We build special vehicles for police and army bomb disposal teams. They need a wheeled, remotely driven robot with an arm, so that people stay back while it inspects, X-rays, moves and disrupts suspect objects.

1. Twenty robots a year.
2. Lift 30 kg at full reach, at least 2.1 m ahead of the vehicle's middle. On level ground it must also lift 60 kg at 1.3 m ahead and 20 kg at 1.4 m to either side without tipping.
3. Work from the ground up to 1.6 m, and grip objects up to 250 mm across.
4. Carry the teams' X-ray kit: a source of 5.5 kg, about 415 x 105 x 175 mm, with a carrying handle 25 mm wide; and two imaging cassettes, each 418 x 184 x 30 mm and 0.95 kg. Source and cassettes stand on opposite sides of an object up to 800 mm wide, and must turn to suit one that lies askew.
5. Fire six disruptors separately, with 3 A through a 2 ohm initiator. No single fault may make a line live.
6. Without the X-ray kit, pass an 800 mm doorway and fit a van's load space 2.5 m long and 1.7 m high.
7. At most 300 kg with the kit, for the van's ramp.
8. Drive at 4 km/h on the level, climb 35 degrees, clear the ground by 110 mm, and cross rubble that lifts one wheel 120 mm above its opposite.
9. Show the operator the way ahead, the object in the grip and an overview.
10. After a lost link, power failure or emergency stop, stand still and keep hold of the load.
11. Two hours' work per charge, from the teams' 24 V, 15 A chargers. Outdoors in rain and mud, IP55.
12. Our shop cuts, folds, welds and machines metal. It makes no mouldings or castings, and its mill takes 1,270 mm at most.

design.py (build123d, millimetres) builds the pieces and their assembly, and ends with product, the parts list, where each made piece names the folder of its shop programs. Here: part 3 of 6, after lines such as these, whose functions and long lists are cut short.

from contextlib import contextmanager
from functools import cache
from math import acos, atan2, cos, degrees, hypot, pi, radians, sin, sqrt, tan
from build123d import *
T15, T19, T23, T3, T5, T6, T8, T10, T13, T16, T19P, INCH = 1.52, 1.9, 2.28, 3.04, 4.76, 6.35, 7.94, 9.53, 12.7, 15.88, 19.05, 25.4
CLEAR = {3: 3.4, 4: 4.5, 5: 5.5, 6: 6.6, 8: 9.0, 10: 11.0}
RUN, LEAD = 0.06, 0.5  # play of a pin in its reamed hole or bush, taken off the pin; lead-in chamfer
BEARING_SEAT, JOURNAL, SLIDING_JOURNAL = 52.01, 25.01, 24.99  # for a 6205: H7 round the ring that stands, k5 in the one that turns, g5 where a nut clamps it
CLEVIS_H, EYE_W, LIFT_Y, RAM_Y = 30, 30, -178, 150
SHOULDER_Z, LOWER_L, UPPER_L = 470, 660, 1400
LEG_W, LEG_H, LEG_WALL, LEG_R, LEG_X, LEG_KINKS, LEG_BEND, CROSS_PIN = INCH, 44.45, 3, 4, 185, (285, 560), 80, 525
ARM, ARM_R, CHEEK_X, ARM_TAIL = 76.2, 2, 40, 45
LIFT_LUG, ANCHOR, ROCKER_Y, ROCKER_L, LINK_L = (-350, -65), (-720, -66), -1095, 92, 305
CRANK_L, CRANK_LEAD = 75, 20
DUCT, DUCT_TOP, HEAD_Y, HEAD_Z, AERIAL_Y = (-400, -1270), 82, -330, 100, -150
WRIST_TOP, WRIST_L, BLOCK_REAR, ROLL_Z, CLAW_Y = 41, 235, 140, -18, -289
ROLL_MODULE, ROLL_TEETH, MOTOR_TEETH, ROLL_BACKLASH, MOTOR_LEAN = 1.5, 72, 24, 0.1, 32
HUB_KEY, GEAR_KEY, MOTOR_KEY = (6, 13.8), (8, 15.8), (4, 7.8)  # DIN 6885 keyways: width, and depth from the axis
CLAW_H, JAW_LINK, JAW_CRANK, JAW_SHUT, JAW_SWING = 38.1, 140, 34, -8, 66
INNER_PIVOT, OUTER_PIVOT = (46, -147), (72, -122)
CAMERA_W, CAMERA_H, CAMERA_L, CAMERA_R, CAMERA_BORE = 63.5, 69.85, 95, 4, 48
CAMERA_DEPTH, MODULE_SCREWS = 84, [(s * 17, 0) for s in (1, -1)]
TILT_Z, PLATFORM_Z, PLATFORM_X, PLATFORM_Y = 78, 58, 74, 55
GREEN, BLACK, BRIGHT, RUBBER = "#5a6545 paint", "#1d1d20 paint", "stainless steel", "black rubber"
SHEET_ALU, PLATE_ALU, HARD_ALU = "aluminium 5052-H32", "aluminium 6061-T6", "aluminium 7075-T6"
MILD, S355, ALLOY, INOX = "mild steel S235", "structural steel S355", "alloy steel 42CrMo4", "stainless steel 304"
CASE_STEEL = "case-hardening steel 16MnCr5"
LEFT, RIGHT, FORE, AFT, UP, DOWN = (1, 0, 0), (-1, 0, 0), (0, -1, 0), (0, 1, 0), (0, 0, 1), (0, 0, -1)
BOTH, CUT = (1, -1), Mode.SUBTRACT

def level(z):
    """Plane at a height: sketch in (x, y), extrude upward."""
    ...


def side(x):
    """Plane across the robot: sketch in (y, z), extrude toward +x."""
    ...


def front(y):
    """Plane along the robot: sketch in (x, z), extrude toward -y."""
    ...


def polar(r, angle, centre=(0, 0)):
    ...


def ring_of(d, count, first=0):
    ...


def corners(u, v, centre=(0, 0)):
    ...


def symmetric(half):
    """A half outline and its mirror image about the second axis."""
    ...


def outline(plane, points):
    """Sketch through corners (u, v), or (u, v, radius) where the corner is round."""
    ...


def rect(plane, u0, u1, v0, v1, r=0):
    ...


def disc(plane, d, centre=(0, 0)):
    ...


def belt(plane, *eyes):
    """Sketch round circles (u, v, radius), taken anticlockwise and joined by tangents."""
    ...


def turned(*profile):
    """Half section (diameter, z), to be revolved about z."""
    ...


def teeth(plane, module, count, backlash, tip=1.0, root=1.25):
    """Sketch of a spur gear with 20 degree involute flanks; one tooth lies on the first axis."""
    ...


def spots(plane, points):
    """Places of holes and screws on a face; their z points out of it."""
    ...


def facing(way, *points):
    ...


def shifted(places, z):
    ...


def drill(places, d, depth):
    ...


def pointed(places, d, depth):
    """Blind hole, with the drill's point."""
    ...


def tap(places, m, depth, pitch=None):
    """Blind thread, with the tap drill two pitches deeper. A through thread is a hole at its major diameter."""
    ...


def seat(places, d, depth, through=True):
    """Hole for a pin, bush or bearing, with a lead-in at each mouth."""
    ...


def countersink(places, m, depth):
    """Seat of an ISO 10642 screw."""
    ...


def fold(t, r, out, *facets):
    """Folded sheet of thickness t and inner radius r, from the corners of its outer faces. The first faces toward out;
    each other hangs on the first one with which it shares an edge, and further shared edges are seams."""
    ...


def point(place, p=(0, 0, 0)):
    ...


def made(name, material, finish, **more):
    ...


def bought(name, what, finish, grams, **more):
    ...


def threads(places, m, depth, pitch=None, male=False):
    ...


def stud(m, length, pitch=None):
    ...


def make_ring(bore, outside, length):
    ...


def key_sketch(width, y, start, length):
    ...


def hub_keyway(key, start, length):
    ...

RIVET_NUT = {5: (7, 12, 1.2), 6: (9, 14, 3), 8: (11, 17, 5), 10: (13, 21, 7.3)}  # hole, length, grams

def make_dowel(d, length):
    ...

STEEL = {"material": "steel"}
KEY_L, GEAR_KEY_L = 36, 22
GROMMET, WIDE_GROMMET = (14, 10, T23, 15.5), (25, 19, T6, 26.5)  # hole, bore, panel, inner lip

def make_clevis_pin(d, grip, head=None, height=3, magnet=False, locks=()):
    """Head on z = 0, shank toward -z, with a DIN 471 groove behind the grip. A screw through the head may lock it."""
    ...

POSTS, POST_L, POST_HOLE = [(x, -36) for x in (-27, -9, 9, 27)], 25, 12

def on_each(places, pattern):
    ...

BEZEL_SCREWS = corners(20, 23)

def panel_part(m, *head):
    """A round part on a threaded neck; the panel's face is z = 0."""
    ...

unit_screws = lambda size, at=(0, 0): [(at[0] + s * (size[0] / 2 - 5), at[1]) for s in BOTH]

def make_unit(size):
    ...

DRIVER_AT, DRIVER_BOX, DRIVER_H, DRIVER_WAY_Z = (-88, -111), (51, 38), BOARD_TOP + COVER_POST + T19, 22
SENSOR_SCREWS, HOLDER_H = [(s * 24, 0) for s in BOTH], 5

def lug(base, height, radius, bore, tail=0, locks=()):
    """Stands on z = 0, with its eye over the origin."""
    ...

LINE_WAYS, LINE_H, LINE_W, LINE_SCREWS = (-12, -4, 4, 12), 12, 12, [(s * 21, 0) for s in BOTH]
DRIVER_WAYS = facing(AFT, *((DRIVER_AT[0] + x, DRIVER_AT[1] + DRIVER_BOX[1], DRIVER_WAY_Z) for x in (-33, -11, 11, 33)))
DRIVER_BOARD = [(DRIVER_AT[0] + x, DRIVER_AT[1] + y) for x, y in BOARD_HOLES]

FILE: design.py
def driver_outline(grow, r):
    return outline(level(0), [(*q, r) for q in corners(DRIVER_BOX[0] + grow, DRIVER_BOX[1] + grow, DRIVER_AT)])


@made("Driver base", SHEET_ALU, GREEN)
def make_driver_base():
    with BuildPart() as p:
        extrude(driver_outline(1, 2), T5)
        drill(spots(level(T5), DRIVER_BOARD), 3, T5)
    return p.part


@made("Driver gasket", "rubber EPDM", RUBBER)
def make_driver_gasket():
    """The cover's rim squeezes it by a fifth"""
    with BuildPart() as p:
        extrude(driver_outline(1, 2), 2.4)
        extrude(driver_outline(-4, 1), 2.4, mode=CUT)
    return p.part


@made("Driver cover", SHEET_ALU, GREEN)
def make_driver_cover():
    plan = corners(*DRIVER_BOX, DRIVER_AT)
    walls = [[(*a, DRIVER_H), (*b, DRIVER_H), (*b, T19), (*a, T19)] for a, b in zip(plan, [*plan[1:], plan[0]])]
    with BuildPart() as p:
        fold(T19, 2, UP, [(*q, DRIVER_H) for q in plan], *walls)
        drill(spots(level(DRIVER_H), DRIVER_BOARD), CLEAR[3], T19)
        drill(DRIVER_WAYS, GROMMET[0], T19)
    return p.part


# ---------------------------------------------------------------- cylinders: z runs from the base pin, x along the pins

CYLINDERS = {  # bore, rod, stroke, closed length between pins, barrel, pin, eye width, grams
    "Lift": (50, 25, 300, 452, 60, 20, EYE_W, 5600),
    "Shoulder": (50, 25, 250, 384, 58, 20, EYE_W, 4900),
    "Wrist": (32, 16, 140, 304, 40, 16, 22, 1700),
}


LIFT_BLOCK = 57  # from the base pin: the valve block passes the table's edge with the arm right forward
LIFT_PORTS, LIFT_SENSOR = facing(RIGHT, (-12, -38, LIFT_BLOCK), (-12, -57, LIFT_BLOCK)), (-46, LIFT_BLOCK)


def make_barrel(bore, rod, stroke, closed, barrel, pin, width, grams, valve=False):
    """The lift cylinder has both ports and its pressure sensor in a valve block at its foot."""
    start, end = 1.3 * pin + 8, closed - 1.6 * pin - 4
    with BuildPart() as p:
        extrude(outline(side(-width / 2), symmetric([(0.95 * pin, -0.95 * pin, 0.9 * pin), (0.95 * pin, start)])), width)
        revolve(turned((0, start), (barrel - 6, start), (barrel, start + 3), (barrel, end - 21), (barrel - 1.5, end - 20), (barrel, end - 19), (barrel, end - 2), (barrel - 4, end), (rod + 0.1, end),
                       (rod + 0.1, end - 20), (bore + 0.1, end - 20), (bore + 0.1, end - 42 - stroke), (0, end - 42 - stroke)))
        drill(spots(side(width / 2), [(0, 0)]), pin, width)
        if valve:
            extrude(rect(side(-12), -66, -26, LIFT_BLOCK - 11, LIFT_BLOCK + 11, 3), 24)
            extrude(disc(side(12), 14, LIFT_SENSOR), 16)
            drill(LIFT_PORTS, 10, 10)
            for a in range(30, 360, 60):
                extrude(disc(Plane(Rot(0, 0, a) * side(barrel / 2 - 1).location), 8, (0, end - 10)), 3, taper=20)
    return p.part


def make_rod(bore, rod, stroke, closed, barrel, pin, width, grams):
    """With its piston; the eye is at the origin."""
    piston = -1.6 * pin - 46 - stroke
    with BuildPart() as p:
        revolve(turned((0, -0.6 * pin), (rod, -0.6 * pin), (rod, piston + 22), (bore, piston + 22), (bore, piston), (0, piston)))
        extrude(disc(side(-width / 2), 1.9 * pin), width)
        drill(spots(side(width / 2), [(0, 0)]), pin, width)
    return p.part


for name, size in CYLINDERS.items():
    lift = name == "Lift"
    what = f"hydraulic cylinder {size[0]}/{size[1]} x {size[2]}, bushed eye ends for {size[5]} mm pins, with load-holding valve{' and pressure sensor' * lift}, 120 bar"
    ports = {"threads": threads(LIFT_PORTS, 10, 10, 1)} if lift else {}
    bought(f"{name} cylinder barrel", what, "black paint", round(0.68 * size[7]), **ports, **STEEL)(lambda size=size, lift=lift: make_barrel(*size, lift))
    bought(f"{name} cylinder rod", what, "chrome", round(0.32 * size[7]), **STEEL)(lambda size=size: make_rod(*size))

CLEVIS_X, SMALL_X, CROSS_X = EYE_W / 2 + 0.5, 11.5, 93
LOCK_SCREW, LOCK_BEARINGS = 14, {"anchor": 50, "crank": -18, "knee": 185}  # a link pin's lock screw: radius, and bearing at each pin


@made("Clevis pin", ALLOY, "zinc steel")
def make_large_clevis_pin():
    return make_clevis_pin(20, 2 * (CLEVIS_X + T13))


@made("Cross pin", ALLOY, "zinc steel")
def make_cross_pin():
    return make_clevis_pin(20, 2 * CROSS_X)


@made("Link pin", ALLOY, "zinc steel")
def make_link_pin():
    return make_clevis_pin(16, 2 * (SMALL_X + T13), head=37, locks=[(LOCK_SCREW, 0)])


# ---------------------------------------------------------------- lower arm: origin on the shoulder pin, y toward the elbow

HEAD_X, SLEEVE_D = CHEEK_X + LEG_W / 2, 31.8
LEG_PATH = [(LEG_X, -22), (LEG_X, LEG_KINKS[0]), (HEAD_X, LEG_KINKS[1]), (HEAD_X, LOWER_L + 36)]
leg_x = lambda y: LEG_X + (HEAD_X - LEG_X) * max(y - LEG_KINKS[0], 0) / (LEG_KINKS[1] - LEG_KINKS[0])
PLATE_BOLTS = [(leg_x(y), y) for y in (258, 368, 446)]
JUNCTION_AT = (104, 306)
JUNCTION_SCREWS = [(JUNCTION_AT[0], JUNCTION_AT[1] + s * 22) for s in BOTH]
WHIP_SCREWS, SPARE_SCREWS, SPARE_HOLES = [(154, 296), (168, 296)], [(10, 296), (-30, 296)], [(-128, 346), (-98, 346), (-72, 450)]
PLATE_CLAMP = Pos(56, 400, LEG_H / 2) * Rot(0, 180, 0)  # the hoses' clamp under the plate
BRACE, BRACE_Y, BRACE_Z = (38.1, T13, 2), 325, 14.5  # section and place
LEG_SLANT = degrees(atan2(LEG_X - HEAD_X, LEG_KINKS[1] - LEG_KINKS[0]))


@made("Arm leg", S355, GREEN)
def make_arm_leg():
    """One piece serves both sides, turned over."""
    with BuildPart() as p:
        with BuildLine() as path:
            FilletPolyline(*LEG_PATH, radius=LEG_BEND)
        for wall, mode in ((0, Mode.ADD), (LEG_WALL, CUT)):
            sweep(rect(front(LEG_PATH[0][1]), LEG_X - LEG_W / 2 + wall, LEG_X + LEG_W / 2 - wall, -LEG_H / 2 + wall, LEG_H / 2 - wall, LEG_R - wall), path.wire(), mode=mode)
        drill(facing(LEFT, (LEG_X + LEG_W / 2, 0, 0), (CROSS_X + 2, CROSS_PIN, 0), (HEAD_X + LEG_W / 2, LOWER_L, 0)), SLEEVE_D + 0.2, 52)
        drill(spots(level(LEG_H / 2), [(LEG_X, 0)]), CLEAR[6], LEG_H)
        seat(spots(level(LEG_H / 2), PLATE_BOLTS), RIVET_NUT[6][0], LEG_H)
        drill(spots(side(HEAD_X + LEG_W / 2), [(LOWER_L + y, 0) for y, _ in SENSOR_SCREWS]), 3, T3)
    return p.part


@made("Arm brace", S355, GREEN)
def make_arm_brace():
    """Makes the two legs one frame. The welding jig holds the six sleeves on their axes, whatever the bends are off by, and each pair is
    then reamed in line"""
    w, h, wall = BRACE
    end = lambda y: (leg_x(y) - LEG_W / 2 / cos(radians(LEG_SLANT)), y)
    with BuildPart() as p:
        for less, mode in ((0, Mode.ADD), (wall, CUT)):
            extrude(rect(side(-LEG_X), BRACE_Y - w / 2 + less, BRACE_Y + w / 2 - less, BRACE_Z - h / 2 + less, BRACE_Z + h / 2 - less, wall - less), 2 * LEG_X, mode=mode)
        extrude(outline(level(0), symmetric([end(BRACE_Y - w / 2 - 1), end(BRACE_Y + w / 2 + 1)])), LEG_H, mode=Mode.INTERSECT)
    return p.part


def sleeve(bore, outside, length, bevel=0):
    """The bevels take a weld that is dressed flush."""
    rim = [(outside - 2 * bevel, 0), (outside, bevel), (outside, length - bevel), (outside - 2 * bevel, length)] if bevel else [(outside, 0), (outside, length)]
    revolve(turned((bore + 1, 0), *rim, (bore + 1, length), (bore, length - 0.5), (bore, 0.5)))


@made("Shoulder sleeve", S355, GREEN)
def make_shoulder_sleeve():
    """Tapped for the pin's lock bolt."""
    with BuildPart() as p:
        sleeve(20, SLEEVE_D, LEG_W)
        drill(facing(AFT, (0, SLEEVE_D / 2, LEG_W / 2)), 6, SLEEVE_D / 2)
    return p.part


@made("Cross sleeve", S355, GREEN)
def make_cross_sleeve():
    with BuildPart() as p:
        sleeve(20, SLEEVE_D, CROSS_X - CLEVIS_X)
        drill(facing(AFT, (0, SLEEVE_D / 2, 14)), 6, SLEEVE_D / 2)
    return p.part


@made("Elbow sleeve", S355, GREEN)
def make_elbow_sleeve():
    with BuildPart() as p:
        sleeve(23, SLEEVE_D, LEG_W)
    return p.part


@made("Arm plate", PLATE_ALU, GREEN)
def make_arm_plate():
    top = level(LEG_H / 2 + T5)
    edge = LEG_X + LEG_W / 2 + 1
    with BuildPart() as p:
        extrude(outline(level(LEG_H / 2), symmetric([(104, 272, 8), (108, 248, 3), (edge, 248, 3), (edge, LEG_KINKS[0] + 3, 20), (leg_x(462) + 15, 462, 3)])), T5)
        drill(spots(top, symmetric(PLATE_BOLTS)), CLEAR[6], T5)
        drill(spots(top, JUNCTION_SCREWS + WHIP_SCREWS + SPARE_SCREWS), 4, T5)
        drill(on_each([PLATE_CLAMP], spots(level(0), LINE_SCREWS)), 4, T5)
        drill(spots(top, SPARE_HOLES), 5, T5)
    return p.part


@bought("Junction box", "die-cast junction box 58 x 58 x 30, IP66", "#8796a8 paint", 110)
def make_junction_box():
    with BuildPart() as p:
        extrude(rect(level(0), -29, 29, -29, 29, 4), 30)
        extrude(rect(level(23.5), -30, 30, -30, 30) - rect(level(23.5), -28.4, 28.4, -28.4, 28.4, 3.4), 0.8, mode=CUT)
        for at in corners(23, 23):
            extrude(disc(level(30), 6, at), 1.8, taper=20)
        screws = spots(level(30), [(0, y - JUNCTION_AT[1]) for _, y in JUNCTION_SCREWS])
        drill(screws, CLEAR[4], 30)
    return p.part


WHIP_LEAN = 52  # of the whip to the lower arm, so that it stands upright when the arm is stowed
WHIP = Pos(168, 335, LEG_H / 2 + T5 + 70) * Rot(WHIP_LEAN - 90, 0, 0)


@made("Whip bracket", MILD, BLACK)
def make_whip_bracket():
    """Rises from the arm plate to the whip's ground plane."""
    z = LEG_H / 2 + T5 + T3
    shelf = lambda x, y: Vector(point(WHIP, (x, y, 0)))
    heel = [Vector(x, shelf(0, 26).Y, z) for x in (146, 176)]
    with BuildPart() as p:
        fold(T3, 4, UP, [(146, 286, z), (176, 286, z), *heel[::-1]], [*heel, shelf(26, 26), shelf(-26, 26)], [shelf(26, 26), shelf(-26, 26), *(shelf(*polar(27, a)) for a in range(195, 350, 30))])
        drill(spots(level(z), WHIP_SCREWS), CLEAR[4], T3)
        drill(shifted([WHIP], T3), 12.4, 2 * T3)
    return p.part


@bought("Whip aerial", "whip aerial 150 mm on an M12 panel socket", "#4a5054 plastic", 35, threads=stud(12, 12, 1))
def make_whip_aerial():
    return panel_part(12, (15, 0), (15, 8), (11, 8), (11, 26), (6, 44), (4.5, 138), (7, 139), (7, 148, 2), (0, 148))


# ---------------------------------------------------------------- upper arm: origin on the elbow pin, -y toward the wrist

HALF = ARM / 2
RAIL_X, RAIL_Y = HALF - T23 - 0.2, (-262, DUCT[1] + 4)
DUCT_SCREWS, STAND_SCREWS = [-430 - 102 * k for k in range(9)], [-285, -375]
RAIL_Z = HALF + T13 / 2
ARM_WINDOWS = [(-32, 32, -UPPER_L - 20, -UPPER_L + 115, 8), (-19.5, 19.5, ROCKER_Y - 64, ROCKER_Y + 64, 8)]
STUBS = [(-1040, 0), (-270, 0)]
ACCESSORY_SCREWS = [(-1066, -7), (-1045, -17), (-1045, -26), (-795, -21), (-770, -8), (-770, -27), (-732, 11), (-610, 11), (-436, -20)]  # they blank threads in the left side
BEVEL = [Plane((s * (HALF + 25.6) / 2, 0, (56 + DUCT_TOP) / 2), x_dir=AFT, z_dir=(s * (DUCT_TOP - 56), 0, HALF - 26)) for s in BOTH]
POST_PITCH, SOCKET_PITCH, DUCT_PLATE_T = 22, 45, 3

DUCT_PLATES = {  # place on the bevel; count, pitch and size of its holes
    "Socket plate": (BEVEL[0].location * Pos(-1182, 0), 2, SOCKET_PITCH, 12.4),
    "Short post plate": (BEVEL[0].location * Pos(-481, 0), 2, POST_PITCH, CLEAR[5]),
    "Long post plate": (BEVEL[1].location * Pos(-1143, 0), 4, POST_PITCH, CLEAR[5]),
}
in_row = lambda count, pitch: [Pos(pitch * (k - (count - 1) / 2), 0) for k in range(count)]
DUCT_SOCKETS, *DUCT_POSTS = (on_each([place], in_row(count, pitch)) for place, count, pitch, _ in DUCT_PLATES.values())
DUCT_END_SOCKETS, DUCT_WAY = [(s * 16, 60) for s in BOTH], spots(BEVEL[1], [(-1245, 0)])
STRIP_Y, STRIP_SCREWS = -570, [(0, s * 36) for s in BOTH]
ARM_UNIT, ARM_UNIT_Y = (150, 40, 24), -790
CLIP_AT, CLIP_H, CLIP_SCREW = (-15, DUCT[0] - 10), 6.5, 12  # grips the head's cable at the duct's mouth
ARM_UNIT_SCREWS = [(0, ARM_UNIT_Y + u) for u, _ in unit_screws(ARM_UNIT)]
RELAY_AT, RELAY_SCREWS = (22.5, -960), [(0, s * 21) for s in BOTH]
ARM_CLAMPS = [Pos(-HALF, y, -5) * Rot(0, -90, 0) for y in (-260, -600, -940)]  # the hoses' clamps on the right side
TOOL_SOCKETS = facing(LEFT, *((HALF - 0.2, HEAD_Y + y, 70) for y in (-28, 8)))

ARM_SEAM = -200  # the tube is butt-welded from two lengths, as the mill takes 1270 at most


def arm_tube(rear, fore):
    for wall, mode in ((0, Mode.ADD), (T5, CUT)):
        extrude(rect(front(rear), -HALF + wall, HALF - wall, -HALF + wall, HALF - wall, max(ARM_R - wall, 0)), rear - fore, mode=mode)


@made("Arm tail", PLATE_ALU, GREEN)
def make_arm_tail():
    with BuildPart() as p:
        arm_tube(ARM_TAIL, ARM_SEAM)
        drill(spots(side(HALF), [(0, 0)]), 38, ARM)
        drill(spots(level(HALF), [(0, 0)]), 9, T5)
        seat(spots(level(HALF), [(0, AERIAL_Y)]), RIVET_NUT[10][0], T5, through=False)
    return p.part


@made("Upper arm", PLATE_ALU, GREEN)
def make_upper_arm():
    with BuildPart() as p:
        arm_tube(ARM_SEAM, -UPPER_L - HALF)
        extrude(outline(side(-HALF), [(ARM_TAIL, -HALF), (ARM_TAIL, HALF), (-UPPER_L - HALF, HALF, HALF - 1), (-UPPER_L - HALF, -HALF, HALF - 1)]), ARM, mode=Mode.INTERSECT)
        for window in ARM_WINDOWS:
            extrude(rect(level(-HALF), *window), T5, mode=CUT)
        drill(spots(side(HALF), [(-UPPER_L, 0)]), 38, ARM)
        drill(spots(side(HALF), [(ROCKER_Y, 0)]), 14, ARM)
        seat(spots(side(HALF), STUBS), RIVET_NUT[8][0], T5, through=False)
        drill(spots(level(HALF), [*((x, STRIP_Y + y) for x, y in STRIP_SCREWS), *((RELAY_AT[0], RELAY_AT[1] + y) for _, y in RELAY_SCREWS)]) + spots(side(HALF), ACCESSORY_SCREWS), 3, T5)
        drill(spots(level(HALF), [*ARM_UNIT_SCREWS, (CLIP_AT[0] + CLIP_SCREW, CLIP_AT[1])]) + on_each(ARM_CLAMPS, spots(level(0), LINE_SCREWS)), 4, T5)
        drill(facing(RIGHT, *((-HALF, ROCKER_Y + y, 0) for y, _ in SENSOR_SCREWS)), 3, T5)
    return p.part


@made("Elbow hub", PLATE_ALU, GREEN)
def make_elbow_hub():
    with BuildPart() as p:
        sleeve(20, 37.8, ARM, 3)
        drill(facing(AFT, (0, 19, HALF)), 8, 19)
    return p.part


@made("Wrist hub", PLATE_ALU, GREEN)
def make_wrist_hub():
    with BuildPart() as p:
        sleeve(23, 37.8, ARM, 3)
    return p.part


@made("Arm cap", PLATE_ALU, GREEN)
def make_arm_cap():
    with BuildPart() as p:
        extrude(rect(front(ARM_TAIL + T3), -HALF + 2, HALF - 2, -HALF + 2, HALF - 2, 2), T3)
    return p.part


@made("Elbow pin", ALLOY, "chrome")
def make_elbow_pin():
    """Its long head is a mount for tools."""
    return make_clevis_pin(20, 2 * (CHEEK_X + LEG_W), head=25, height=48, magnet=True)


@made("Lift lug", PLATE_ALU, GREEN)
def make_lift_lug():
    return lug(70, -LIFT_LUG[1] - HALF, 22, 20)


@made("Anchor lug", PLATE_ALU, BLACK)
def make_anchor_lug():
    height = -ANCHOR[1] - HALF
    return lug(36, height, 17, 16, tail=50, locks=[polar(LOCK_SCREW, LOCK_BEARINGS["anchor"] + 180, (0, height))])


@made("Duct rail", PLATE_ALU, GREEN)
def make_duct_rail():
    with BuildPart() as p:
        extrude(rect(front(RAIL_Y[0]), -T6 / 2, T6 / 2, HALF, HALF + T13), RAIL_Y[0] - RAIL_Y[1])
        drill(spots(side(T6 / 2), [(y, RAIL_Z) for y in DUCT_SCREWS + STAND_SCREWS]), 4, T6)
    return p.part


def along_arm(section, y0, y1):
    """Faces between neighbouring corners (x, z), from the middle one outward."""
    faces = [[(a[0], y0, a[1]), (b[0], y0, b[1]), (b[0], y1, b[1]), (a[0], y1, a[1])] for a, b in zip(section, section[1:])]
    return [faces[k] for k in sorted(range(len(faces)), key=lambda k: abs(k - len(faces) // 2))]


def rail_screws(ys):
    return [q for s in BOTH for q in facing((s, 0, 0), *((s * (HALF - 0.2), y, RAIL_Z) for y in ys))]


DUCT_SECTION = symmetric([(HALF - 0.2, HALF + 0.3), (HALF - 0.2, 56), (25.8, DUCT_TOP)])


@made("Cable duct", SHEET_ALU, GREEN)
def make_cable_duct():
    with BuildPart() as p:
        fold(T23, 3, UP, *along_arm(DUCT_SECTION, DUCT[0] - 1, DUCT[1]))
        drill(rail_screws(DUCT_SCREWS), CLEAR[4], T23)
        drill(DUCT_SOCKETS, 12.4, 3)
        drill([post for row in DUCT_POSTS for post in row], POST_HOLE, 3)
        drill(DUCT_WAY, GROMMET[0], 3)
    return p.part


def duct_plate(name):
    """Insulates what stands on it, and is clamped to the duct by it."""
    _, count, pitch, hole = DUCT_PLATES[name]
    half = (count - 1) * pitch / 2 + 24
    with BuildPart() as p:
        extrude(rect(level(0), -half, half, -12.5, 12.5, 2), DUCT_PLATE_T)
        drill(shifted(in_row(count, pitch), DUCT_PLATE_T), hole, DUCT_PLATE_T)
    return p.part


@made("Socket plate", "acetal (POM)", "black plastic")
def make_socket_plate():
    return duct_plate("Socket plate")


@made("Short post plate", "acetal (POM)", "black plastic")
def make_short_post_plate():
    return duct_plate("Short post plate")


@made("Long post plate", "acetal (POM)", "black plastic")
def make_long_post_plate():
    return duct_plate("Long post plate")


@bought("Cable clamp", "P-clip cable clamp for a 9 mm cable, M4", "black plastic", 1.2, material="PA6")
def make_cable_clamp():
    with BuildPart() as p:
        extrude(disc(front(5), 2 * CLIP_H, (0, CLIP_H)), 10)
        extrude(rect(level(0), 0, CLIP_SCREW + 5, -5, 5), 3)
        drill(spots(front(-5), [(0, CLIP_H)]), 9, 10)
        drill(spots(level(3), [(CLIP_SCREW, 0)]), CLEAR[4], 3)
    return p.part


@bought("Arm controller", "potted motor controller 24 V, IP67, CAN, with keyed plugs: three motor channels of 5 A with feedback, a brake output, a relay output, two lamp outputs, "
        "two sensor inputs, 12 V supply and switch for three cameras", "black anodised aluminium", 220)
def make_arm_controller():
    return make_unit(ARM_UNIT)


@bought("Trigger relay", "potted reed relay 24 V, 1 NO, 1 A, IP67, with leads", "black plastic", 15)
def make_trigger_relay():
    """The X-ray source's dry contact; it shares nothing with the firing circuits"""
    with BuildPart() as p:
        extrude(rect(level(0), -5.5, 5.5, -26, 26, 3), 3)
        extrude(rect(level(3), -5.5, 5.5, -16, 16, 1), 12)
        drill(spots(level(3), RELAY_SCREWS), CLEAR[3], 3)
    return p.part


@bought("Terminal strip", "gel-sealed terminal strip, 8 poles, 6 mm2, 40 A, IP67", "white plastic", 40)
def make_terminal_strip():
    with BuildPart() as p:
        extrude(rect(level(0), -10, 10, -47, 47), 9)
        with Locations(Pos(0, 0, 9)), GridLocations(10, 12, 2, 8):
            Cylinder(2.8, 6, align=(Align.CENTER, Align.CENTER, Align.MIN))
        drill(spots(level(9), STRIP_SCREWS), CLEAR[3], 9)
    return p.part


@made("Duct end", SHEET_ALU, GREEN)
def make_duct_end():
    with BuildPart() as p:
        extrude(outline(front(DUCT[1] - 0.3), symmetric([(HALF - 0.2, HALF), (HALF - 0.2, 56, 5), (25.8, DUCT_TOP, 5)])), T3)
        drill(spots(front(DUCT[1] - 0.3 - T3), DUCT_END_SOCKETS), 16.4, T3)
    return p.part


@made("Head stand", SHEET_ALU, GREEN)
def make_head_stand():
    with BuildPart() as p:
        fold(T23, 3, UP, *along_arm(symmetric([(HALF - 0.2, HALF + 0.3), (HALF - 0.2, HEAD_Z)]), 2 * HEAD_Y - DUCT[0], DUCT[0]))
        drill(rail_screws(STAND_SCREWS), CLEAR[4], T23)
        drill(TOOL_SOCKETS, 12.4, T23)
        drill(spots(level(HEAD_Z), [(x, y + HEAD_Y) for x, y in BASE_SCREWS]), CLEAR[6], T23)
    return p.part


@bought("Mast aerial", "video aerial 600 mm on a spring foot with M10 stud", "#24262a plastic", 260, threads=stud(10, 20))
def make_mast_aerial():
    with BuildPart() as p:
        revolve(turned((0, -20), (10, -20), (10, 0), (34, 0), (34, 14), (26, 20), (26, 80), (17, 90), (15, 600, 4), (0, 600)))
    return p.part


@made("Tool stub", INOX, BRIGHT)
def make_tool_stub():
    with BuildPart() as p:
        revolve(turned((9, 0), (20, 0), (20, 43), (18, 44), (9, 44)))
    return p.part


CRANK_X, ROCKER_FORK = 17.4, (-SMALL_X, SMALL_X, -ROCKER_L - 20, -ROCKER_L + 34, 5)


@made("Rocker", HARD_ALU, BLACK)
def make_rocker():
    """Guides the wrist cylinder's eye; hangs from its shaft at the origin."""
    with BuildPart() as p:
        extrude(belt(side(-CRANK_X), (0, 0, 13), (0, -ROCKER_L, 15)), 2 * CRANK_X)
        extrude(rect(front(20), *ROCKER_FORK), 40, mode=CUT)
        seat(spots(side(CRANK_X), [(0, 0)]), 12, 2 * CRANK_X)
        seat(spots(side(CRANK_X), [(0, -ROCKER_L)]), 18, 2 * CRANK_X)
        drill(facing(DOWN, (0, 0, 33 - ROCKER_L)), 6.8, ROCKER_L - 33 - 20)
        drill(facing(DOWN, (0, 0, -20)), 6, 20)
    return p.part


@made("Rocker shaft", ALLOY, "brass")
def make_rocker_shaft():
    return make_clevis_pin(12, ARM + 2, head=30, height=5, magnet=True)


LINK_X, LINK_TIE = SMALL_X + T13 - T6, (150, -14)


@made("Wrist link", S355, BLACK)
def make_wrist_link():
    """From the crank's pin at the origin back to the rocker; bowed to clear the arm."""
    with BuildPart() as p:
        extrude(outline(side(0), [(0, 9), (64, -10, 60), (LINK_L, 10), (LINK_L, -10), (58, -32, 80), (-4, -11)]), T6)
        for y in (0, LINK_L):
            extrude(disc(side(0), 30, (y, 0)), T6)
        seat(spots(side(T6), [(0, 0), (LINK_L, 0)]), 16, T6)
        drill(spots(side(T6), [LINK_TIE]), CLEAR[6], T6)
        drill(spots(side(T6), [polar(LOCK_SCREW, LOCK_BEARINGS["crank"]), polar(LOCK_SCREW, LOCK_BEARINGS["knee"], (LINK_L, 0))]), 4, T6)
    return p.part


@made("Link spacer", INOX, BRIGHT)
def make_link_spacer():
    with BuildPart() as p:
        revolve(turned((0, 0), (14, 0), (14, 2 * LINK_X), (0, 2 * LINK_X)))
        tap([Pos(0, 0, 2 * LINK_X), *facing(DOWN, (0, 0, 0))], 6, 12)
    return p.part


# ---------------------------------------------------------------- wrist: origin on its pin, -y toward the claw

CRANK_PIN = polar(CRANK_L, -90 - CRANK_LEAD)
BLOCK_SCREWS, CRANK_SCREWS = [(y, z) for y in (-152, -176, -208) for z in (1, 28)], [(-56, -20), (-56, 26)]
TOP_SCREWS = corners(13, 26, (0, -190))
CASE_R, CASE_SCREWS = 66, corners(29, 24, (0, ROLL_Z))
ROLL_MOTOR_AT = polar(ROLL_MODULE * (ROLL_TEETH + MOTOR_TEETH) / 2, MOTOR_LEAN - 90, (0, ROLL_Z))
ROLL_MOTOR_SCREWS = [polar(20, a + MOTOR_LEAN, ROLL_MOTOR_AT) for a in (45, 135, 225, 315)]
CASE_LID_SCREWS = [polar(CASE_R - 4.5, a, (0, ROLL_Z)) for a in (20, 90, 160, 225)] + [polar(31.5, MOTOR_LEAN - 90, ROLL_MOTOR_AT)]
CASE_DOWELS = [polar(CASE_R - 4.5, a, (0, ROLL_Z)) for a in (-5, 250)]
CASE_H, CASE_FLOOR, CASE_WALL, LID_T, ROLL_BEARINGS = 31, 13, 9, 12, (-BLOCK_REAR - 9, -WRIST_L + 12)
GEAR_Y, GEAR_W, GEAR_HUB, PINION_HUB = -250, 14, 9, 11
LID_Y = -WRIST_L - CASE_H
CASE_RECESS, MOTOR_RECESS, SEAL_RECESS, LID_BORE = (52.1, 3), (26, 3), (47, 7), (23, 10.6)  # for the front bearing's end, the motor's spigot, the seal and the pinion's bush
ROLL_SENSOR_SCREWS, ROLL_SENSOR_T = [(s * 33, 0) for s in BOTH], 8
FLANGE_D, PANCAKE_D, PANCAKE_T, PANCAKE_SCREWS = 66, 112, 10, ring_of(103, 3, 30)  # the slip ring lies round the spindle's flange, between lid and claw
PANCAKE_PIN, PANCAKE_SOCKETS = (40, 0), [(s * 10, 39) for s in BOTH]
WRIST_CAMERA, WRIST_LAMP = (-70, -208), (-103, -212)
CAMERA_FEET, LAMP_FEET = (28, 72), (30, 60)
UNION_SCREW, WRIST_WAY = (0, ROLL_Z + 40), Pos(0, -82, WRIST_TOP + T6)
FLANGE_SCREWS = corners(25, 10)
NUT_RECESS = (48, 7)  # room for the KM5 nut's socket


def wrist_cheek():
    with BuildPart() as p:
        extrude(outline(side(CHEEK_X), [(-WRIST_L, WRIST_TOP), (-WRIST_L, -22, 3), (-50, -39, 60), (38, -36, 34), (38, WRIST_TOP, 34)]), T10)
        seat(spots(side(CHEEK_X + T10), [(0, 0)]), 20, T10)
        drill(facing(UP, (CHEEK_X + T10 / 2, 0, WRIST_TOP)), 5.5, WRIST_TOP - 22)
        drill(facing(UP, (CHEEK_X + T10 / 2, 0, 22)), 5, 22)
        countersink(spots(side(CHEEK_X + T10), BLOCK_SCREWS), 6, T10)
        countersink(spots(side(CHEEK_X + T10), CRANK_SCREWS), 10, T10)
    return p.part


@made("Left cheek", PLATE_ALU, GREEN)
def make_left_cheek():
    return wrist_cheek()


@made("Right cheek", PLATE_ALU, GREEN)
def make_right_cheek():
    return mirror(wrist_cheek(), Plane.YZ)


def cheek_screws(pattern, x):
    return [q for s in BOTH for q in facing((s, 0, 0), *((s * x, y, z) for y, z in pattern))]


@made("Wrist pin", ALLOY, "chrome")
def make_wrist_pin():
    return make_clevis_pin(20, 2 * (CHEEK_X + T10), head=42, height=7)


@made("Wrist crank", HARD_ALU, BLACK)
def make_wrist_crank():
    """Its four screws carry up to 7.7 kN each in shear."""
    with BuildPart() as p:
        extrude(belt(side(-CHEEK_X), *((*q, 12) for q in CRANK_SCREWS)), 2 * CHEEK_X)
        extrude(belt(side(-CRANK_X), (*CRANK_SCREWS[0], 12), (*CRANK_PIN, 15), (*CRANK_SCREWS[1], 12)), 2 * CRANK_X)
        seat(spots(side(CRANK_X), [CRANK_PIN]), 18, 2 * CRANK_X)
        tap(cheek_screws(CRANK_SCREWS, CHEEK_X), 10, 19)
    return p.part


@made("Bearing block", PLATE_ALU, BLACK)
def make_bearing_block():
    with BuildPart() as p:
        extrude(rect(front(-BLOCK_REAR), -CHEEK_X, CHEEK_X, ROLL_Z - 33, WRIST_TOP), WRIST_L - BLOCK_REAR)
        seat(spots(front(-WRIST_L), [(0, ROLL_Z)]), BEARING_SEAT, WRIST_L + ROLL_BEARINGS[0], through=False)
        drill(spots(front(-WRIST_L), [(0, ROLL_Z)]), 44, WRIST_L)
        drill(facing(AFT, (0, -BLOCK_REAR, ROLL_Z)), *NUT_RECESS)
        tap(cheek_screws(BLOCK_SCREWS, CHEEK_X) + spots(front(-WRIST_L), CASE_SCREWS), 6, 15)
        tap(spots(level(WRIST_TOP), TOP_SCREWS), 6, 12)
        tap(facing(AFT, (UNION_SCREW[0], -BLOCK_REAR, UNION_SCREW[1])), 5, 10)
        tap(facing(AFT, *((x, -BLOCK_REAR, ROLL_Z + z) for x, z in ROLL_SENSOR_SCREWS)), 3, 7)
    return p.part


@made("Wrist top", PLATE_ALU, GREEN)
def make_wrist_top():
    top, edge = level(WRIST_TOP + T6), CHEEK_X + T10 + 2
    with BuildPart() as p:
        extrude(outline(level(WRIST_TOP), [(edge, -16, 3), (-edge, -16, 3), (-edge, -96, 8), (-118, -112, 8), (-118, -WRIST_L + 18, 8), (-60, -WRIST_L + 0.5, 8), (edge, -WRIST_L + 0.5, 3)]), T6)
        countersink(spots(top, TOP_SCREWS), 6, T6)
        countersink(spots(top, [(WRIST_LAMP[0], WRIST_LAMP[1] + y) for y in LAMP_FEET]), 5, T6)
        drill(spots(top, [(WRIST_CAMERA[0], WRIST_CAMERA[1] + y) for y in CAMERA_FEET]), CLEAR[5], T6)
        drill([WRIST_WAY], WIDE_GROMMET[0], T6)
    return p.part


def case_outline(y, less=0):
    return belt(front(y), (0, ROLL_Z, CASE_R - less), (*ROLL_MOTOR_AT, 36 - less))


@made("Gear case", PLATE_ALU, BLACK)
def make_gear_case():
    floor, back = front(-WRIST_L - CASE_FLOOR), Plane((0, -WRIST_L, ROLL_Z), z_dir=AFT)
    with BuildPart() as p:
        extrude(case_outline(-WRIST_L), CASE_H)
        extrude(case_outline(-WRIST_L - CASE_FLOOR, CASE_WALL), CASE_H, mode=CUT)
        drill([back.location], *CASE_RECESS)
        drill([back.location], 44, CASE_FLOOR)
        drill(facing(AFT, (ROLL_MOTOR_AT[0], -WRIST_L, ROLL_MOTOR_AT[1])), *MOTOR_RECESS)
        seat(spots(floor, [ROLL_MOTOR_AT]), 23, CASE_FLOOR, through=False)
        countersink(spots(floor, CASE_SCREWS), 6, CASE_FLOOR)
        countersink(spots(floor, ROLL_MOTOR_SCREWS), 4, CASE_FLOOR)
        tap(spots(front(LID_Y), CASE_LID_SCREWS), 4, 10)
        pointed(spots(front(LID_Y), CASE_DOWELS), 4 - 0.02, 10)
    return p.part


@made("Gear case lid", PLATE_ALU, BLACK)
def make_gear_case_lid():
    """Carries the spindle's seal, the pinion's outer bush and the slip ring; two dowels locate it."""
    face = front(LID_Y - LID_T)
    with BuildPart() as p:
        extrude(case_outline(LID_Y), LID_T)
        drill(spots(face, [(0, ROLL_Z)]), 38, LID_T)
        seat(spots(face, [(0, ROLL_Z)]), *SEAL_RECESS, through=False)
        seat(facing(AFT, (ROLL_MOTOR_AT[0], LID_Y, ROLL_MOTOR_AT[1])), *LID_BORE, through=False)
        countersink(spots(face, CASE_LID_SCREWS), 4, LID_T)
        drill(spots(face, CASE_DOWELS), 4 + 0.02, LID_T)
        tap(spots(face, [(x, ROLL_Z + z) for x, z in PANCAKE_SCREWS]), 3, 7.5)
    return p.part


SPACER_L = ROLL_BEARINGS[0] - ROLL_BEARINGS[1] - 15


@made("Bearing spacer", PLATE_ALU, "aluminium")
def make_bearing_spacer():
    return make_ring(45, 51.8, SPACER_L - 0.1)


@made("Inner spacer", INOX, BRIGHT)
def make_inner_spacer():
    """Carries the nut's force from one inner ring to the other, past the balls. Its rib centres it until the spindle is in"""
    with BuildPart() as p:
        revolve(turned((26.2, 0), (33, 0), (33, SPACER_L - 16), (44, SPACER_L - 16), (44, SPACER_L - 12), (33, SPACER_L - 12), (33, SPACER_L), (27, SPACER_L), (25.4, SPACER_L - 1.5), (25.4, 0.4)))
    return p.part


SPINDLE_NUT = 7


@bought("Spindle nut", "slotted bearing lock nut KM5, M25 x 1.5, DIN 981, with thread lock", "steel", 25, threads=threads([Pos(0, 0, SPINDLE_NUT)], 25, SPINDLE_NUT, 1.5), **STEEL)
def make_spindle_nut():
    with BuildPart() as p:
        revolve(turned((25, 0), (32, 0), (38, 1.7), (38, SPINDLE_NUT), (25, SPINDLE_NUT)))
        for k in range(4):
            extrude(rect(Rot(0, 0, 90 * k) * level(0), 17, 20, -2.5, 2.5), SPINDLE_NUT, mode=CUT)
    return p.part


@made("Gear spacer", INOX, BRIGHT)
def make_gear_spacer():
    return make_ring(25.2, 33, ROLL_BEARINGS[1] - 15 - GEAR_Y - GEAR_HUB)


SPINDLE_END, GEAR_KEY_FLOOR, GEAR_KEY_START = BLOCK_REAR - ROLL_SENSOR_T - 1, 8.5, -GEAR_Y - GEAR_HUB + 0.5
OILWAY, NOSE_D, NOSE_DEPTH, NOSE_PLAY = 10.2, 16, 12, 0.16  # the spindle's bore, and the socket for the claw cylinder's nose, whose O-rings bridge the play
PILOT_D, PILOT_L, PILOT_PLAY = 30, 4, 0.03  # centres the claw body
SENSOR_LAND, SHANK, THREAD_START, THREAD_END = 20, 24.4, BLOCK_REAR + 0.5, -0.5 - ROLL_BEARINGS[0]


@made("Claw spindle", ALLOY, "blackened steel")
def make_claw_spindle():
    """z is the distance ahead of the wrist pin. Oil opens the claw through a tube in its bore, and shuts it through the ring round that tube.
    It slides into both bearings by hand, so that gear, dowels and bush are found by feel; the nut then clamps rings, spacers and gear."""
    collar, face, rear, fore, seat_d, pilot = -GEAR_Y + GEAR_W, -CLAW_Y, 16 - ROLL_BEARINGS[0], -1 - ROLL_BEARINGS[1], SLIDING_JOURNAL, PILOT_D - PILOT_PLAY
    with BuildPart() as p:
        revolve(turned((NOSE_D + 2, face + PILOT_L), (pilot - 1, face + PILOT_L), (pilot, face + PILOT_L - LEAD), (pilot, face), (FLANGE_D - 1, face), (FLANGE_D, face - 0.5), (FLANGE_D, face - 10), (35, face - 10),
                       (35, collar + 1.5), (33, collar), (seat_d, collar), (seat_d, fore), (SHANK, fore), (SHANK, rear), (seat_d, rear), (seat_d, THREAD_END + 2), (22.8, THREAD_END + 2), (22.8, THREAD_END),
                       (24.85, THREAD_END), (24.85, THREAD_START + 1), (23, THREAD_START), (SENSOR_LAND, THREAD_START), (SENSOR_LAND, SPINDLE_END + 0.3), (SENSOR_LAND - 0.6, SPINDLE_END), (12, SPINDLE_END),
                       (12, SPINDLE_END + 14), (OILWAY, SPINDLE_END + 14), (OILWAY, face - NOSE_DEPTH), (NOSE_D, face - NOSE_DEPTH), (NOSE_D, face + PILOT_L - 1)))
        for s in BOTH:
            extrude(key_sketch(GEAR_KEY[0], s * GEAR_KEY_FLOOR, GEAR_KEY_START, GEAR_KEY_L), -s * 10, mode=CUT)
        drill(spots(level(face), FLANGE_SCREWS), 6, 10)
    return p.part


@made("Roll gear", CASE_STEEL, "blackened steel")
def make_roll_gear():
    """Two keys carry the 100 N m peak at 130 MPa."""
    with BuildPart() as p:
        extrude(teeth(level(0), ROLL_MODULE, ROLL_TEETH, ROLL_BACKLASH), GEAR_W)
        extrude(disc(level(-GEAR_HUB), 42), GEAR_HUB)
        drill([Pos(0, 0, GEAR_W)], 25.02, GEAR_W + GEAR_HUB)
        extrude(rect(level(-GEAR_HUB), -GEAR_KEY[1], GEAR_KEY[1], -GEAR_KEY[0] / 2, GEAR_KEY[0] / 2), GEAR_W + GEAR_HUB, mode=CUT)
    return p.part


@made("Roll pinion", CASE_STEEL, "blackened steel")
def make_roll_pinion():
    """Its hubs run in bushes in case and lid, so that the motor's shaft carries torque only."""
    hub, low, high = 20 - RUN, -PINION_HUB, GEAR_W + PINION_HUB
    with BuildPart() as p:
        extrude(teeth(level(0), ROLL_MODULE, MOTOR_TEETH, ROLL_BACKLASH), GEAR_W)
        revolve(turned((0, low), (hub - 1, low), (hub, low + 0.5), (hub, high - 0.5), (hub - 1, high), (0, high)))
        drill([Pos(0, 0, high)], 12, high - low)
        hub_keyway(MOTOR_KEY, low, high - low)
    return p.part


ROLL_MOTOR = "planetary gear motor 52 mm, 24 V 90 W, 156:1, 20 rpm, 25 N m, 35 N m peak, IP65, with 0.3 N m spring brake, encoder and suppression"
ROLL_MOTOR_HOLES = spots(level(0), ring_of(40, 4, 45 + MOTOR_LEAN))


@bought("Roll motor", ROLL_MOTOR, "black paint", 1150, threads=threads(ROLL_MOTOR_HOLES, 4, 10))
def make_roll_motor():
    with BuildPart() as p:
        revolve(turned((16.4, 3), (25.9, 3), (25.9, 0), (52, 0), (52, -54), (50.5, -54), (50.5, -122, 5), (0, -122), (0, -15.2), (16.4, -15.2)))
        drill(ROLL_MOTOR_HOLES, 4, 10)
    return p.part


@bought("Roll motor shaft", ROLL_MOTOR, "steel", 50)
def make_roll_motor_shaft():
    with BuildPart() as p:
        revolve(turned((0, -15), (16, -15), (16, 3), (11.94, 3), (11.94, 37.4), (11, 38), (0, 38)))
        extrude(rect(level(7), 0, 7.5, -2, 2), 28)
    return p.part


ROLL_SENSOR = "absolute angle sensor for a 20 mm through shaft, 5 V, with its own lip seal and gasket, IP67"


@bought("Roll sensor", ROLL_SENSOR, "black plastic", 35)
def make_roll_sensor():
    """Also closes the bearing block's rear"""
    with BuildPart() as p:
        extrude(belt(level(0), *((*q, 5.5) for q in ROLL_SENSOR_SCREWS)), 3)
        extrude(disc(level(0), 58), ROLL_SENSOR_T)
        drill([Pos(0, 0, ROLL_SENSOR_T)], 32.1, ROLL_SENSOR_T)
        drill(spots(level(3), ROLL_SENSOR_SCREWS), CLEAR[3], 3)
    return p.part


@bought("Roll sensor ring", ROLL_SENSOR, BRIGHT, 15)
def make_roll_sensor_ring():
    """Bonded to the spindle with retaining compound."""
    return make_ring(SENSOR_LAND + 0.05, 32, ROLL_SENSOR_T - 0.5)


PANCAKE = "pancake slip ring 66 x 112 x 10, eight gold ways of 2 A, one pair for video, IP65, with two plugged leads and two keyed M8 sockets"
TRACKS_D, TRACKS_Z = 94, 4  # the rotor's disc, and the depth of the brushes behind it


@bought("Roll slip ring", PANCAKE, "black plastic", 75, material="PBT-GF30")
def make_roll_slip_ring():
    """Takes trigger, supply and video to the tool in the claw, however often that turns"""
    with BuildPart() as p:
        revolve(turned((FLANGE_D + 3.4, 0), (PANCAKE_D, 0), (PANCAKE_D, PANCAKE_T, 0.5), (TRACKS_D + 0.4, PANCAKE_T), (TRACKS_D + 0.4, TRACKS_Z), (FLANGE_D + 3.4, TRACKS_Z)))
        countersink(spots(level(PANCAKE_T), PANCAKE_SCREWS), 3, PANCAKE_T)
    return p.part


@bought("Roll slip ring rotor", PANCAKE, "black plastic", 45, material="PBT-GF30")
def make_roll_slip_ring_rotor():
    """The spindle's flange centres it, and the claw body turns it by its pin"""
    bore, face = FLANGE_D + 0.1, -CLAW_Y + LID_Y - LID_T - 0.2
    with BuildPart() as p:
        revolve(turned((bore + 2 * LEAD, 1), (FLANGE_D + 3, 1), (FLANGE_D + 3, TRACKS_Z + 0.2), (TRACKS_D, TRACKS_Z + 0.2), (TRACKS_D, face), (bore, face), (bore, 1 + LEAD)))
        with Locations(Pos(*PANCAKE_PIN, face - 1)):
            add(make_dowel(4, 6))
        drill(spots(level(face), PANCAKE_SOCKETS), 8, 5)
    return p.part


UNION = ("rotary union, two oil passages, coaxial in an M12 rotor, with O-ring socket for a 1/4 inch inner tube, and in its housing a check valve "
         "for the outer passage, pilot-operated from the inner one, 200 bar")
UNION_SEAL, TRANSFER_TUBE, TUBE_ENDS = 1.5, (4.35, 6.35), (SPINDLE_END - 16, -CLAW_Y + 12)
TUBE_SOCKET = TRANSFER_TUBE[1] + 0.04
bought("Union seal", "bonded seal M12, 12.7 x 19 x 1.5, nitrile, 400 bar", "zinc steel", 1.5, **STEEL)(lambda: make_ring(12.7, 19, UNION_SEAL))


@made("Transfer tube", INOX, BRIGHT)
def make_transfer_tube():
    """Plugs into the union's rotor and the claw cylinder. All three are round about the roll axis, so each may be screwed in"""
    (bore, d), length = TRANSFER_TUBE, TUBE_ENDS[1] - TUBE_ENDS[0]
    with BuildPart() as p:
        revolve(turned((bore, 0), (d - 2 * LEAD, 0), (d, LEAD), (d, length - LEAD), (d - 2 * LEAD, length), (bore, length)))
    return p.part


@bought("Union rotor", UNION, BRIGHT, 45, threads=stud(12, 12))
def make_union_rotor():
    socket = SPINDLE_END - UNION_SEAL - TUBE_ENDS[0] + 0.3
    with BuildPart() as p:
        revolve(turned((8.6, -12), (12, -12), (12, 0), (20, 0), (20, 3), (16, 3), (16, 28), (0, 28), (0, socket), (TUBE_SOCKET, socket), (TUBE_SOCKET, socket - 8), (8.6, socket - 9)))
    return p.part


@bought("Union housing", UNION, "aluminium", 250)
def make_union_housing():
    """Its arm keeps it from turning. The check valve lies between the hoses and the claw, and keeps that shut if one tears."""
    reach, foot = UNION_SCREW[1] - ROLL_Z, SPINDLE_END - UNION_SEAL - BLOCK_REAR
    with BuildPart() as p:
        revolve(turned((16.1, 3.2), (38, 3.2), (38, 34, 2), (0, 34), (0, 28.2), (16.1, 28.2)))
        extrude(rect(level(3.2), -7, 7, 14, reach + 7), 3)
        extrude(rect(Rot(0, 0, -53.13) * level(3.2), 12, 49.8, -12, 12, 2), 30.8)
        extrude(disc(level(foot), 12, (0, reach)), 3.2 - foot)
        drill([Pos(0, reach, 6.2)], CLEAR[5], 6.2 - foot)
    return p.part


# ---------------------------------------------------------------- claw: origin on the spindle's flange

CLAW_Z, LINK_Z = CLAW_H / 2, CLAW_H / 2 - 1.3
CLAW_SCREWS, TOOL_SCREWS = corners(52, 32, (0, -44)), corners(52, 11, (0, -44))
JAW_TIP = polar(JAW_LINK, JAW_SHUT - 90)
CRANK_END = polar(JAW_CRANK, 180 - JAW_SWING / 2)
JAW_PINS = [(x + JAW_TIP[0], y + JAW_TIP[1]) for x, y in (INNER_PIVOT, OUTER_PIVOT)]
SLOT_Y, JAW_STROKE, PAD, ROD_END = INNER_PIVOT[1] + CRANK_END[1], 2 * CRANK_END[1], (-364, -304), -104
PAD_T, SQUEEZE, RESERVE = 8, 0.3, 1  # the pads meet with stroke to spare; 0.3 more of it squeezes each by 1.5
CLAW_CYLINDER = "hydraulic cylinder 32/14 x 38, M20 rear mount with two coaxial ports in a 16 mm plug-in nose, with O-rings, 120 bar"


@made("Claw body", PLATE_ALU, BLACK)
def make_claw_body():
    """The recess for the spindle's pilot and the cylinder's thread are cut in one holding."""
    face = front(-INCH)
    with BuildPart() as p:
        extrude(outline(level(-CLAW_Z), symmetric([(60.3, 0, 4), (60.3, -86, 4), (44, -86, 4), (44, -INCH, 7)])), CLAW_H)
        drill(spots(face, FLANGE_SCREWS), CLEAR[6], INCH)
        drill(spots(face, [(0, 0)]), 20, INCH)
        seat(facing(AFT, (0, 0, 0)), PILOT_D, PILOT_L + 0.5, through=False)
        pointed(facing(AFT, (PANCAKE_PIN[0], 0, PANCAKE_PIN[1])), 4.2, 6)
        drill(spots(level(CLAW_Z), CLAW_SCREWS + TOOL_SCREWS), 6, CLAW_H)
    return p.part


@made("Claw plate", HARD_ALU, BLACK)
def make_claw_plate():
    with BuildPart() as p:
        extrude(outline(level(0), symmetric([(60.3, -1, 4), (86, -90, 20), (86, -134, 12), (56, -161, 12)])), T6)
        drill(spots(level(T6), CLAW_SCREWS + TOOL_SCREWS), CLEAR[6], T6)
        seat(spots(level(T6), symmetric([INNER_PIVOT, OUTER_PIVOT])), 12, T6)
    return p.part


@bought("Claw cylinder barrel", CLAW_CYLINDER, "black paint", 330, threads=stud(20, 20, 1.5), **STEEL)
def make_claw_cylinder_barrel():
    tip, socket, floor = 1 - INCH - NOSE_DEPTH, TUBE_ENDS[1] + CLAW_Y - INCH + 0.3, 47 - JAW_STROKE - RESERVE
    with BuildPart() as p:
        revolve(turned((8.6, tip), (NOSE_D - 1, tip), (NOSE_D - NOSE_PLAY, tip + 1), (NOSE_D - NOSE_PLAY, -20), (20, -20), (20, 0), (37.5, 0), (37.5, 75), (14.1, 75), (14.1, 61), (32.1, 61), (32.1, floor),
                       (4, floor), (4, socket), (TUBE_SOCKET, socket), (TUBE_SOCKET, socket - 8), (8.6, socket - 9)))
    return p.part


@bought("Claw cylinder rod", CLAW_CYLINDER, "chrome", 170, threads=threads([Pos(0, 0, 12)], 10, 12, male=True), **STEEL)
def make_claw_cylinder_rod():
    """The shoulder of its thread is at the origin."""
    piston = 47 - JAW_STROKE + INCH + ROD_END
    with BuildPart() as p:
        revolve(turned((0, 12), (10, 12), (10, 0), (14, 0), (14, piston + 14), (32, piston + 14), (32, piston), (0, piston)))
    return p.part


@made("Crosshead", ALLOY, "blackened steel")
def make_crosshead():
    """A pin of each crank link runs in one of its slots."""
    with BuildPart() as p:
        extrude(rect(level(-T16 / 2), -25.4, 25.4, SLOT_Y - 16, ROD_END, 3), T16)
        for s in BOTH:
            extrude(belt(level(-T16 / 2), (s * 11, SLOT_Y, 5.05), (s * 30, SLOT_Y, 5.05)), T16, mode=CUT)
        tap(facing(AFT, (0, ROD_END, 0)), 10, 14.5)
    return p.part


@made("Crank link", S355, BLACK)
def make_crank_link():
    with BuildPart() as p:
        extrude(belt(level(-T8 / 2), (0, 0, 12), (*JAW_TIP, 10)), T8)
        extrude(belt(level(-T8 / 2), (0, 0, 12), (*CRANK_END, 9.5)), T8)
        seat(spots(level(T8 / 2), [(0, 0), JAW_TIP, CRANK_END]), 9.98, T8)
    return p.part


@made("Guide link", S355, BLACK)
def make_guide_link():
    with BuildPart() as p:
        extrude(belt(level(-T8 / 2), (0, 0, 9), (*JAW_TIP, 9)), T8)
        seat(spots(level(T8 / 2), [(0, 0), JAW_TIP]), 9.98, T8)
    return p.part


@made("Jaw", HARD_ALU, BLACK)
def make_jaw():
    (x0, y0), (x1, y1) = JAW_PINS
    with BuildPart() as p:
        extrude(outline(level(-T19P / 2), [(PAD_T, PAD[0]), (21, PAD[0], 4), (x1 + 15, y1 + 2, 11), (x1 - 1, y1 + 16, 11), (x0 - 12, y0 + 9, 10), (PAD_T, PAD[1] + 2)]), T19P)
        seat(spots(level(T19P / 2), JAW_PINS), 12, T19P)
    return p.part


@made("Jaw pad", "rubber NBR", RUBBER)
def make_jaw_pad():
    with BuildPart() as p:
        extrude(rect(side(0), *PAD, -9.5, 9.5, 2), PAD_T)
    return p.part


# ---------------------------------------------------------------- cameras and lamps: they look along +z, with y up

MODULE_HOLES = facing(DOWN, *((x, y, -CAMERA_DEPTH) for x, y in MODULE_SCREWS))


@made("Camera housing", PLATE_ALU, "#26292a paint")
def make_camera_housing():
    with BuildPart() as p:
        extrude(rect(level(-CAMERA_L), -CAMERA_W / 2, CAMERA_W / 2, -CAMERA_H / 2, CAMERA_H / 2, CAMERA_R), CAMERA_L)
        seat([Pos()], CAMERA_BORE, CAMERA_DEPTH, through=False)
        drill([Pos()], 12, CAMERA_L)
        drill(shifted(MODULE_HOLES, CAMERA_L - CAMERA_DEPTH), CLEAR[4], CAMERA_L - CAMERA_DEPTH)
        tap(spots(level(0), BEZEL_SCREWS), 4, 12)
        tap(facing(FORE, *((0, -CAMERA_H / 2, -z) for z in CAMERA_FEET)), 5, 6.5)
    return p.part

@made("Camera bezel", PLATE_ALU, BLACK)
def make_camera_bezel():
    with BuildPart() as p:
        extrude(rect(level(0), -CAMERA_W / 2, CAMERA_W / 2, -CAMERA_H / 2, CAMERA_H / 2, CAMERA_R), T5)
        drill([Pos(0, 0, T5)], 33, T5)
        drill(spots(level(T5), BEZEL_SCREWS), CLEAR[4], T5)
    return p.part


@bought("Camera window", "glass window 47.6 x 3", "clear", 13, material="glass")
def make_camera_window():
    with BuildPart() as p:
        extrude(disc(level(-3), 47.6), 3)
    return p.part


@bought("Camera module", "colour zoom camera module 12 V 3 W, two M4 in its back", "#232a48 plastic", 160, threads=threads(MODULE_HOLES, 4, 10))
def make_camera_module():
    """Two screws through the housing's back hold it upright, and clear of the window."""
    with BuildPart() as p:
        revolve(turned((0, -CAMERA_DEPTH), (47.7, -CAMERA_DEPTH), (47.7, -3.6), (32, -3.6), (20, -9), (0, -6)))
        drill(MODULE_HOLES, 4, 10)
    return p.part


LAMP, LAMP_D, LAMP_FOOT = "sealed LED spot lamp 12 V 10 W", 54, 33
LAMP_HOLES = facing(FORE, *((0, -LAMP_FOOT, -z) for z in LAMP_FEET))


@bought("Lamp body", LAMP, "black anodised aluminium", 230, threads=threads(LAMP_HOLES, 5, 10))
def make_lamp_body():
    with BuildPart() as p:
        revolve(turned((0, -88), (LAMP_D - 4, -88, 8), (LAMP_D - 4, -16), (LAMP_D, -15), (LAMP_D, 0, 2), (42, 0), (42, -8), (0, -8)))
        extrude(rect(front(-20), -8, 8, -70, -20, 4), LAMP_FOOT - 20)
        drill(LAMP_HOLES, 5, 10)
    return p.part


@bought("Lamp lens", LAMP, "#cfe0dc plastic", 20)
def make_lamp_lens():
    with BuildPart() as p:
        revolve(turned((0, -8), (42, -8), (42, -2), (14, -6), (9, -2, 2), (0, -2)))
    return p.part


# ---------------------------------------------------------------- pan-tilt unit: its base stands on z = 0

PAN_TILT = "pan-tilt unit 12 V with two worm gear motors, potentiometers and limit switches, 6 kg load, IP68"
BASE_SCREWS = ring_of(50, 3, 90)
BASE_HOLES = facing(DOWN, *((x, y, 0) for x, y in BASE_SCREWS))
EAR_X = PLATFORM_X - T3
EAR_SCREWS = [q for s in BOTH for q in facing((s, 0, 0), (s * EAR_X, 0, 7), (s * EAR_X, 0, -7))]
HEAD_CAMERA, HEAD_LAMP = (32, -58), (-42, -66)


@bought("Pan-tilt base", PAN_TILT, "black paint", 350, threads=threads(BASE_HOLES, 6, 11))
def make_pan_tilt_base():
    with BuildPart() as p:
        revolve(turned((0, 0), (84, 0), (84, 7), (66, 7), (66, 13), (30, 13), (30, 36), (0, 36)))
        drill(BASE_HOLES, 6, 11)
    return p.part


@bought("Pan-tilt body", PAN_TILT, "black paint", 1700)
def make_pan_tilt_body():
    """With the flat for its rating plate, and the seams and screws of its end caps."""
    barrel = lambda x, less=0: rect(side(x), less - 41, 41 - less, TILT_Z - 35 + less, TILT_Z + 37 - less, 30 - less)
    with BuildPart() as p:
        revolve(turned((30.1, 13.2), (78, 13.2), (80, 16), (80, TILT_Z - 14), (0, TILT_Z - 14), (0, 36.2), (30.1, 36.2)))
        extrude(barrel(-59), 118)
        extrude(outline(front(-28), [(-26, 19, 2), (26, 19, 2), (26, 50, 3), (0, TILT_Z - 2, 3), (-26, 50, 3)]), 14)
        for s in BOTH:
            extrude(barrel(s * 53 - 0.4, -1) - barrel(s * 53 - 0.4, 0.6), 0.8, mode=CUT)
            for at in corners(23, 20, (0, TILT_Z + 1)):
                extrude(disc(side(s * 59), 6, at), s * 2)
        drill(spots(side(59), [(0, TILT_Z)]), 20.1, 118)
    return p.part
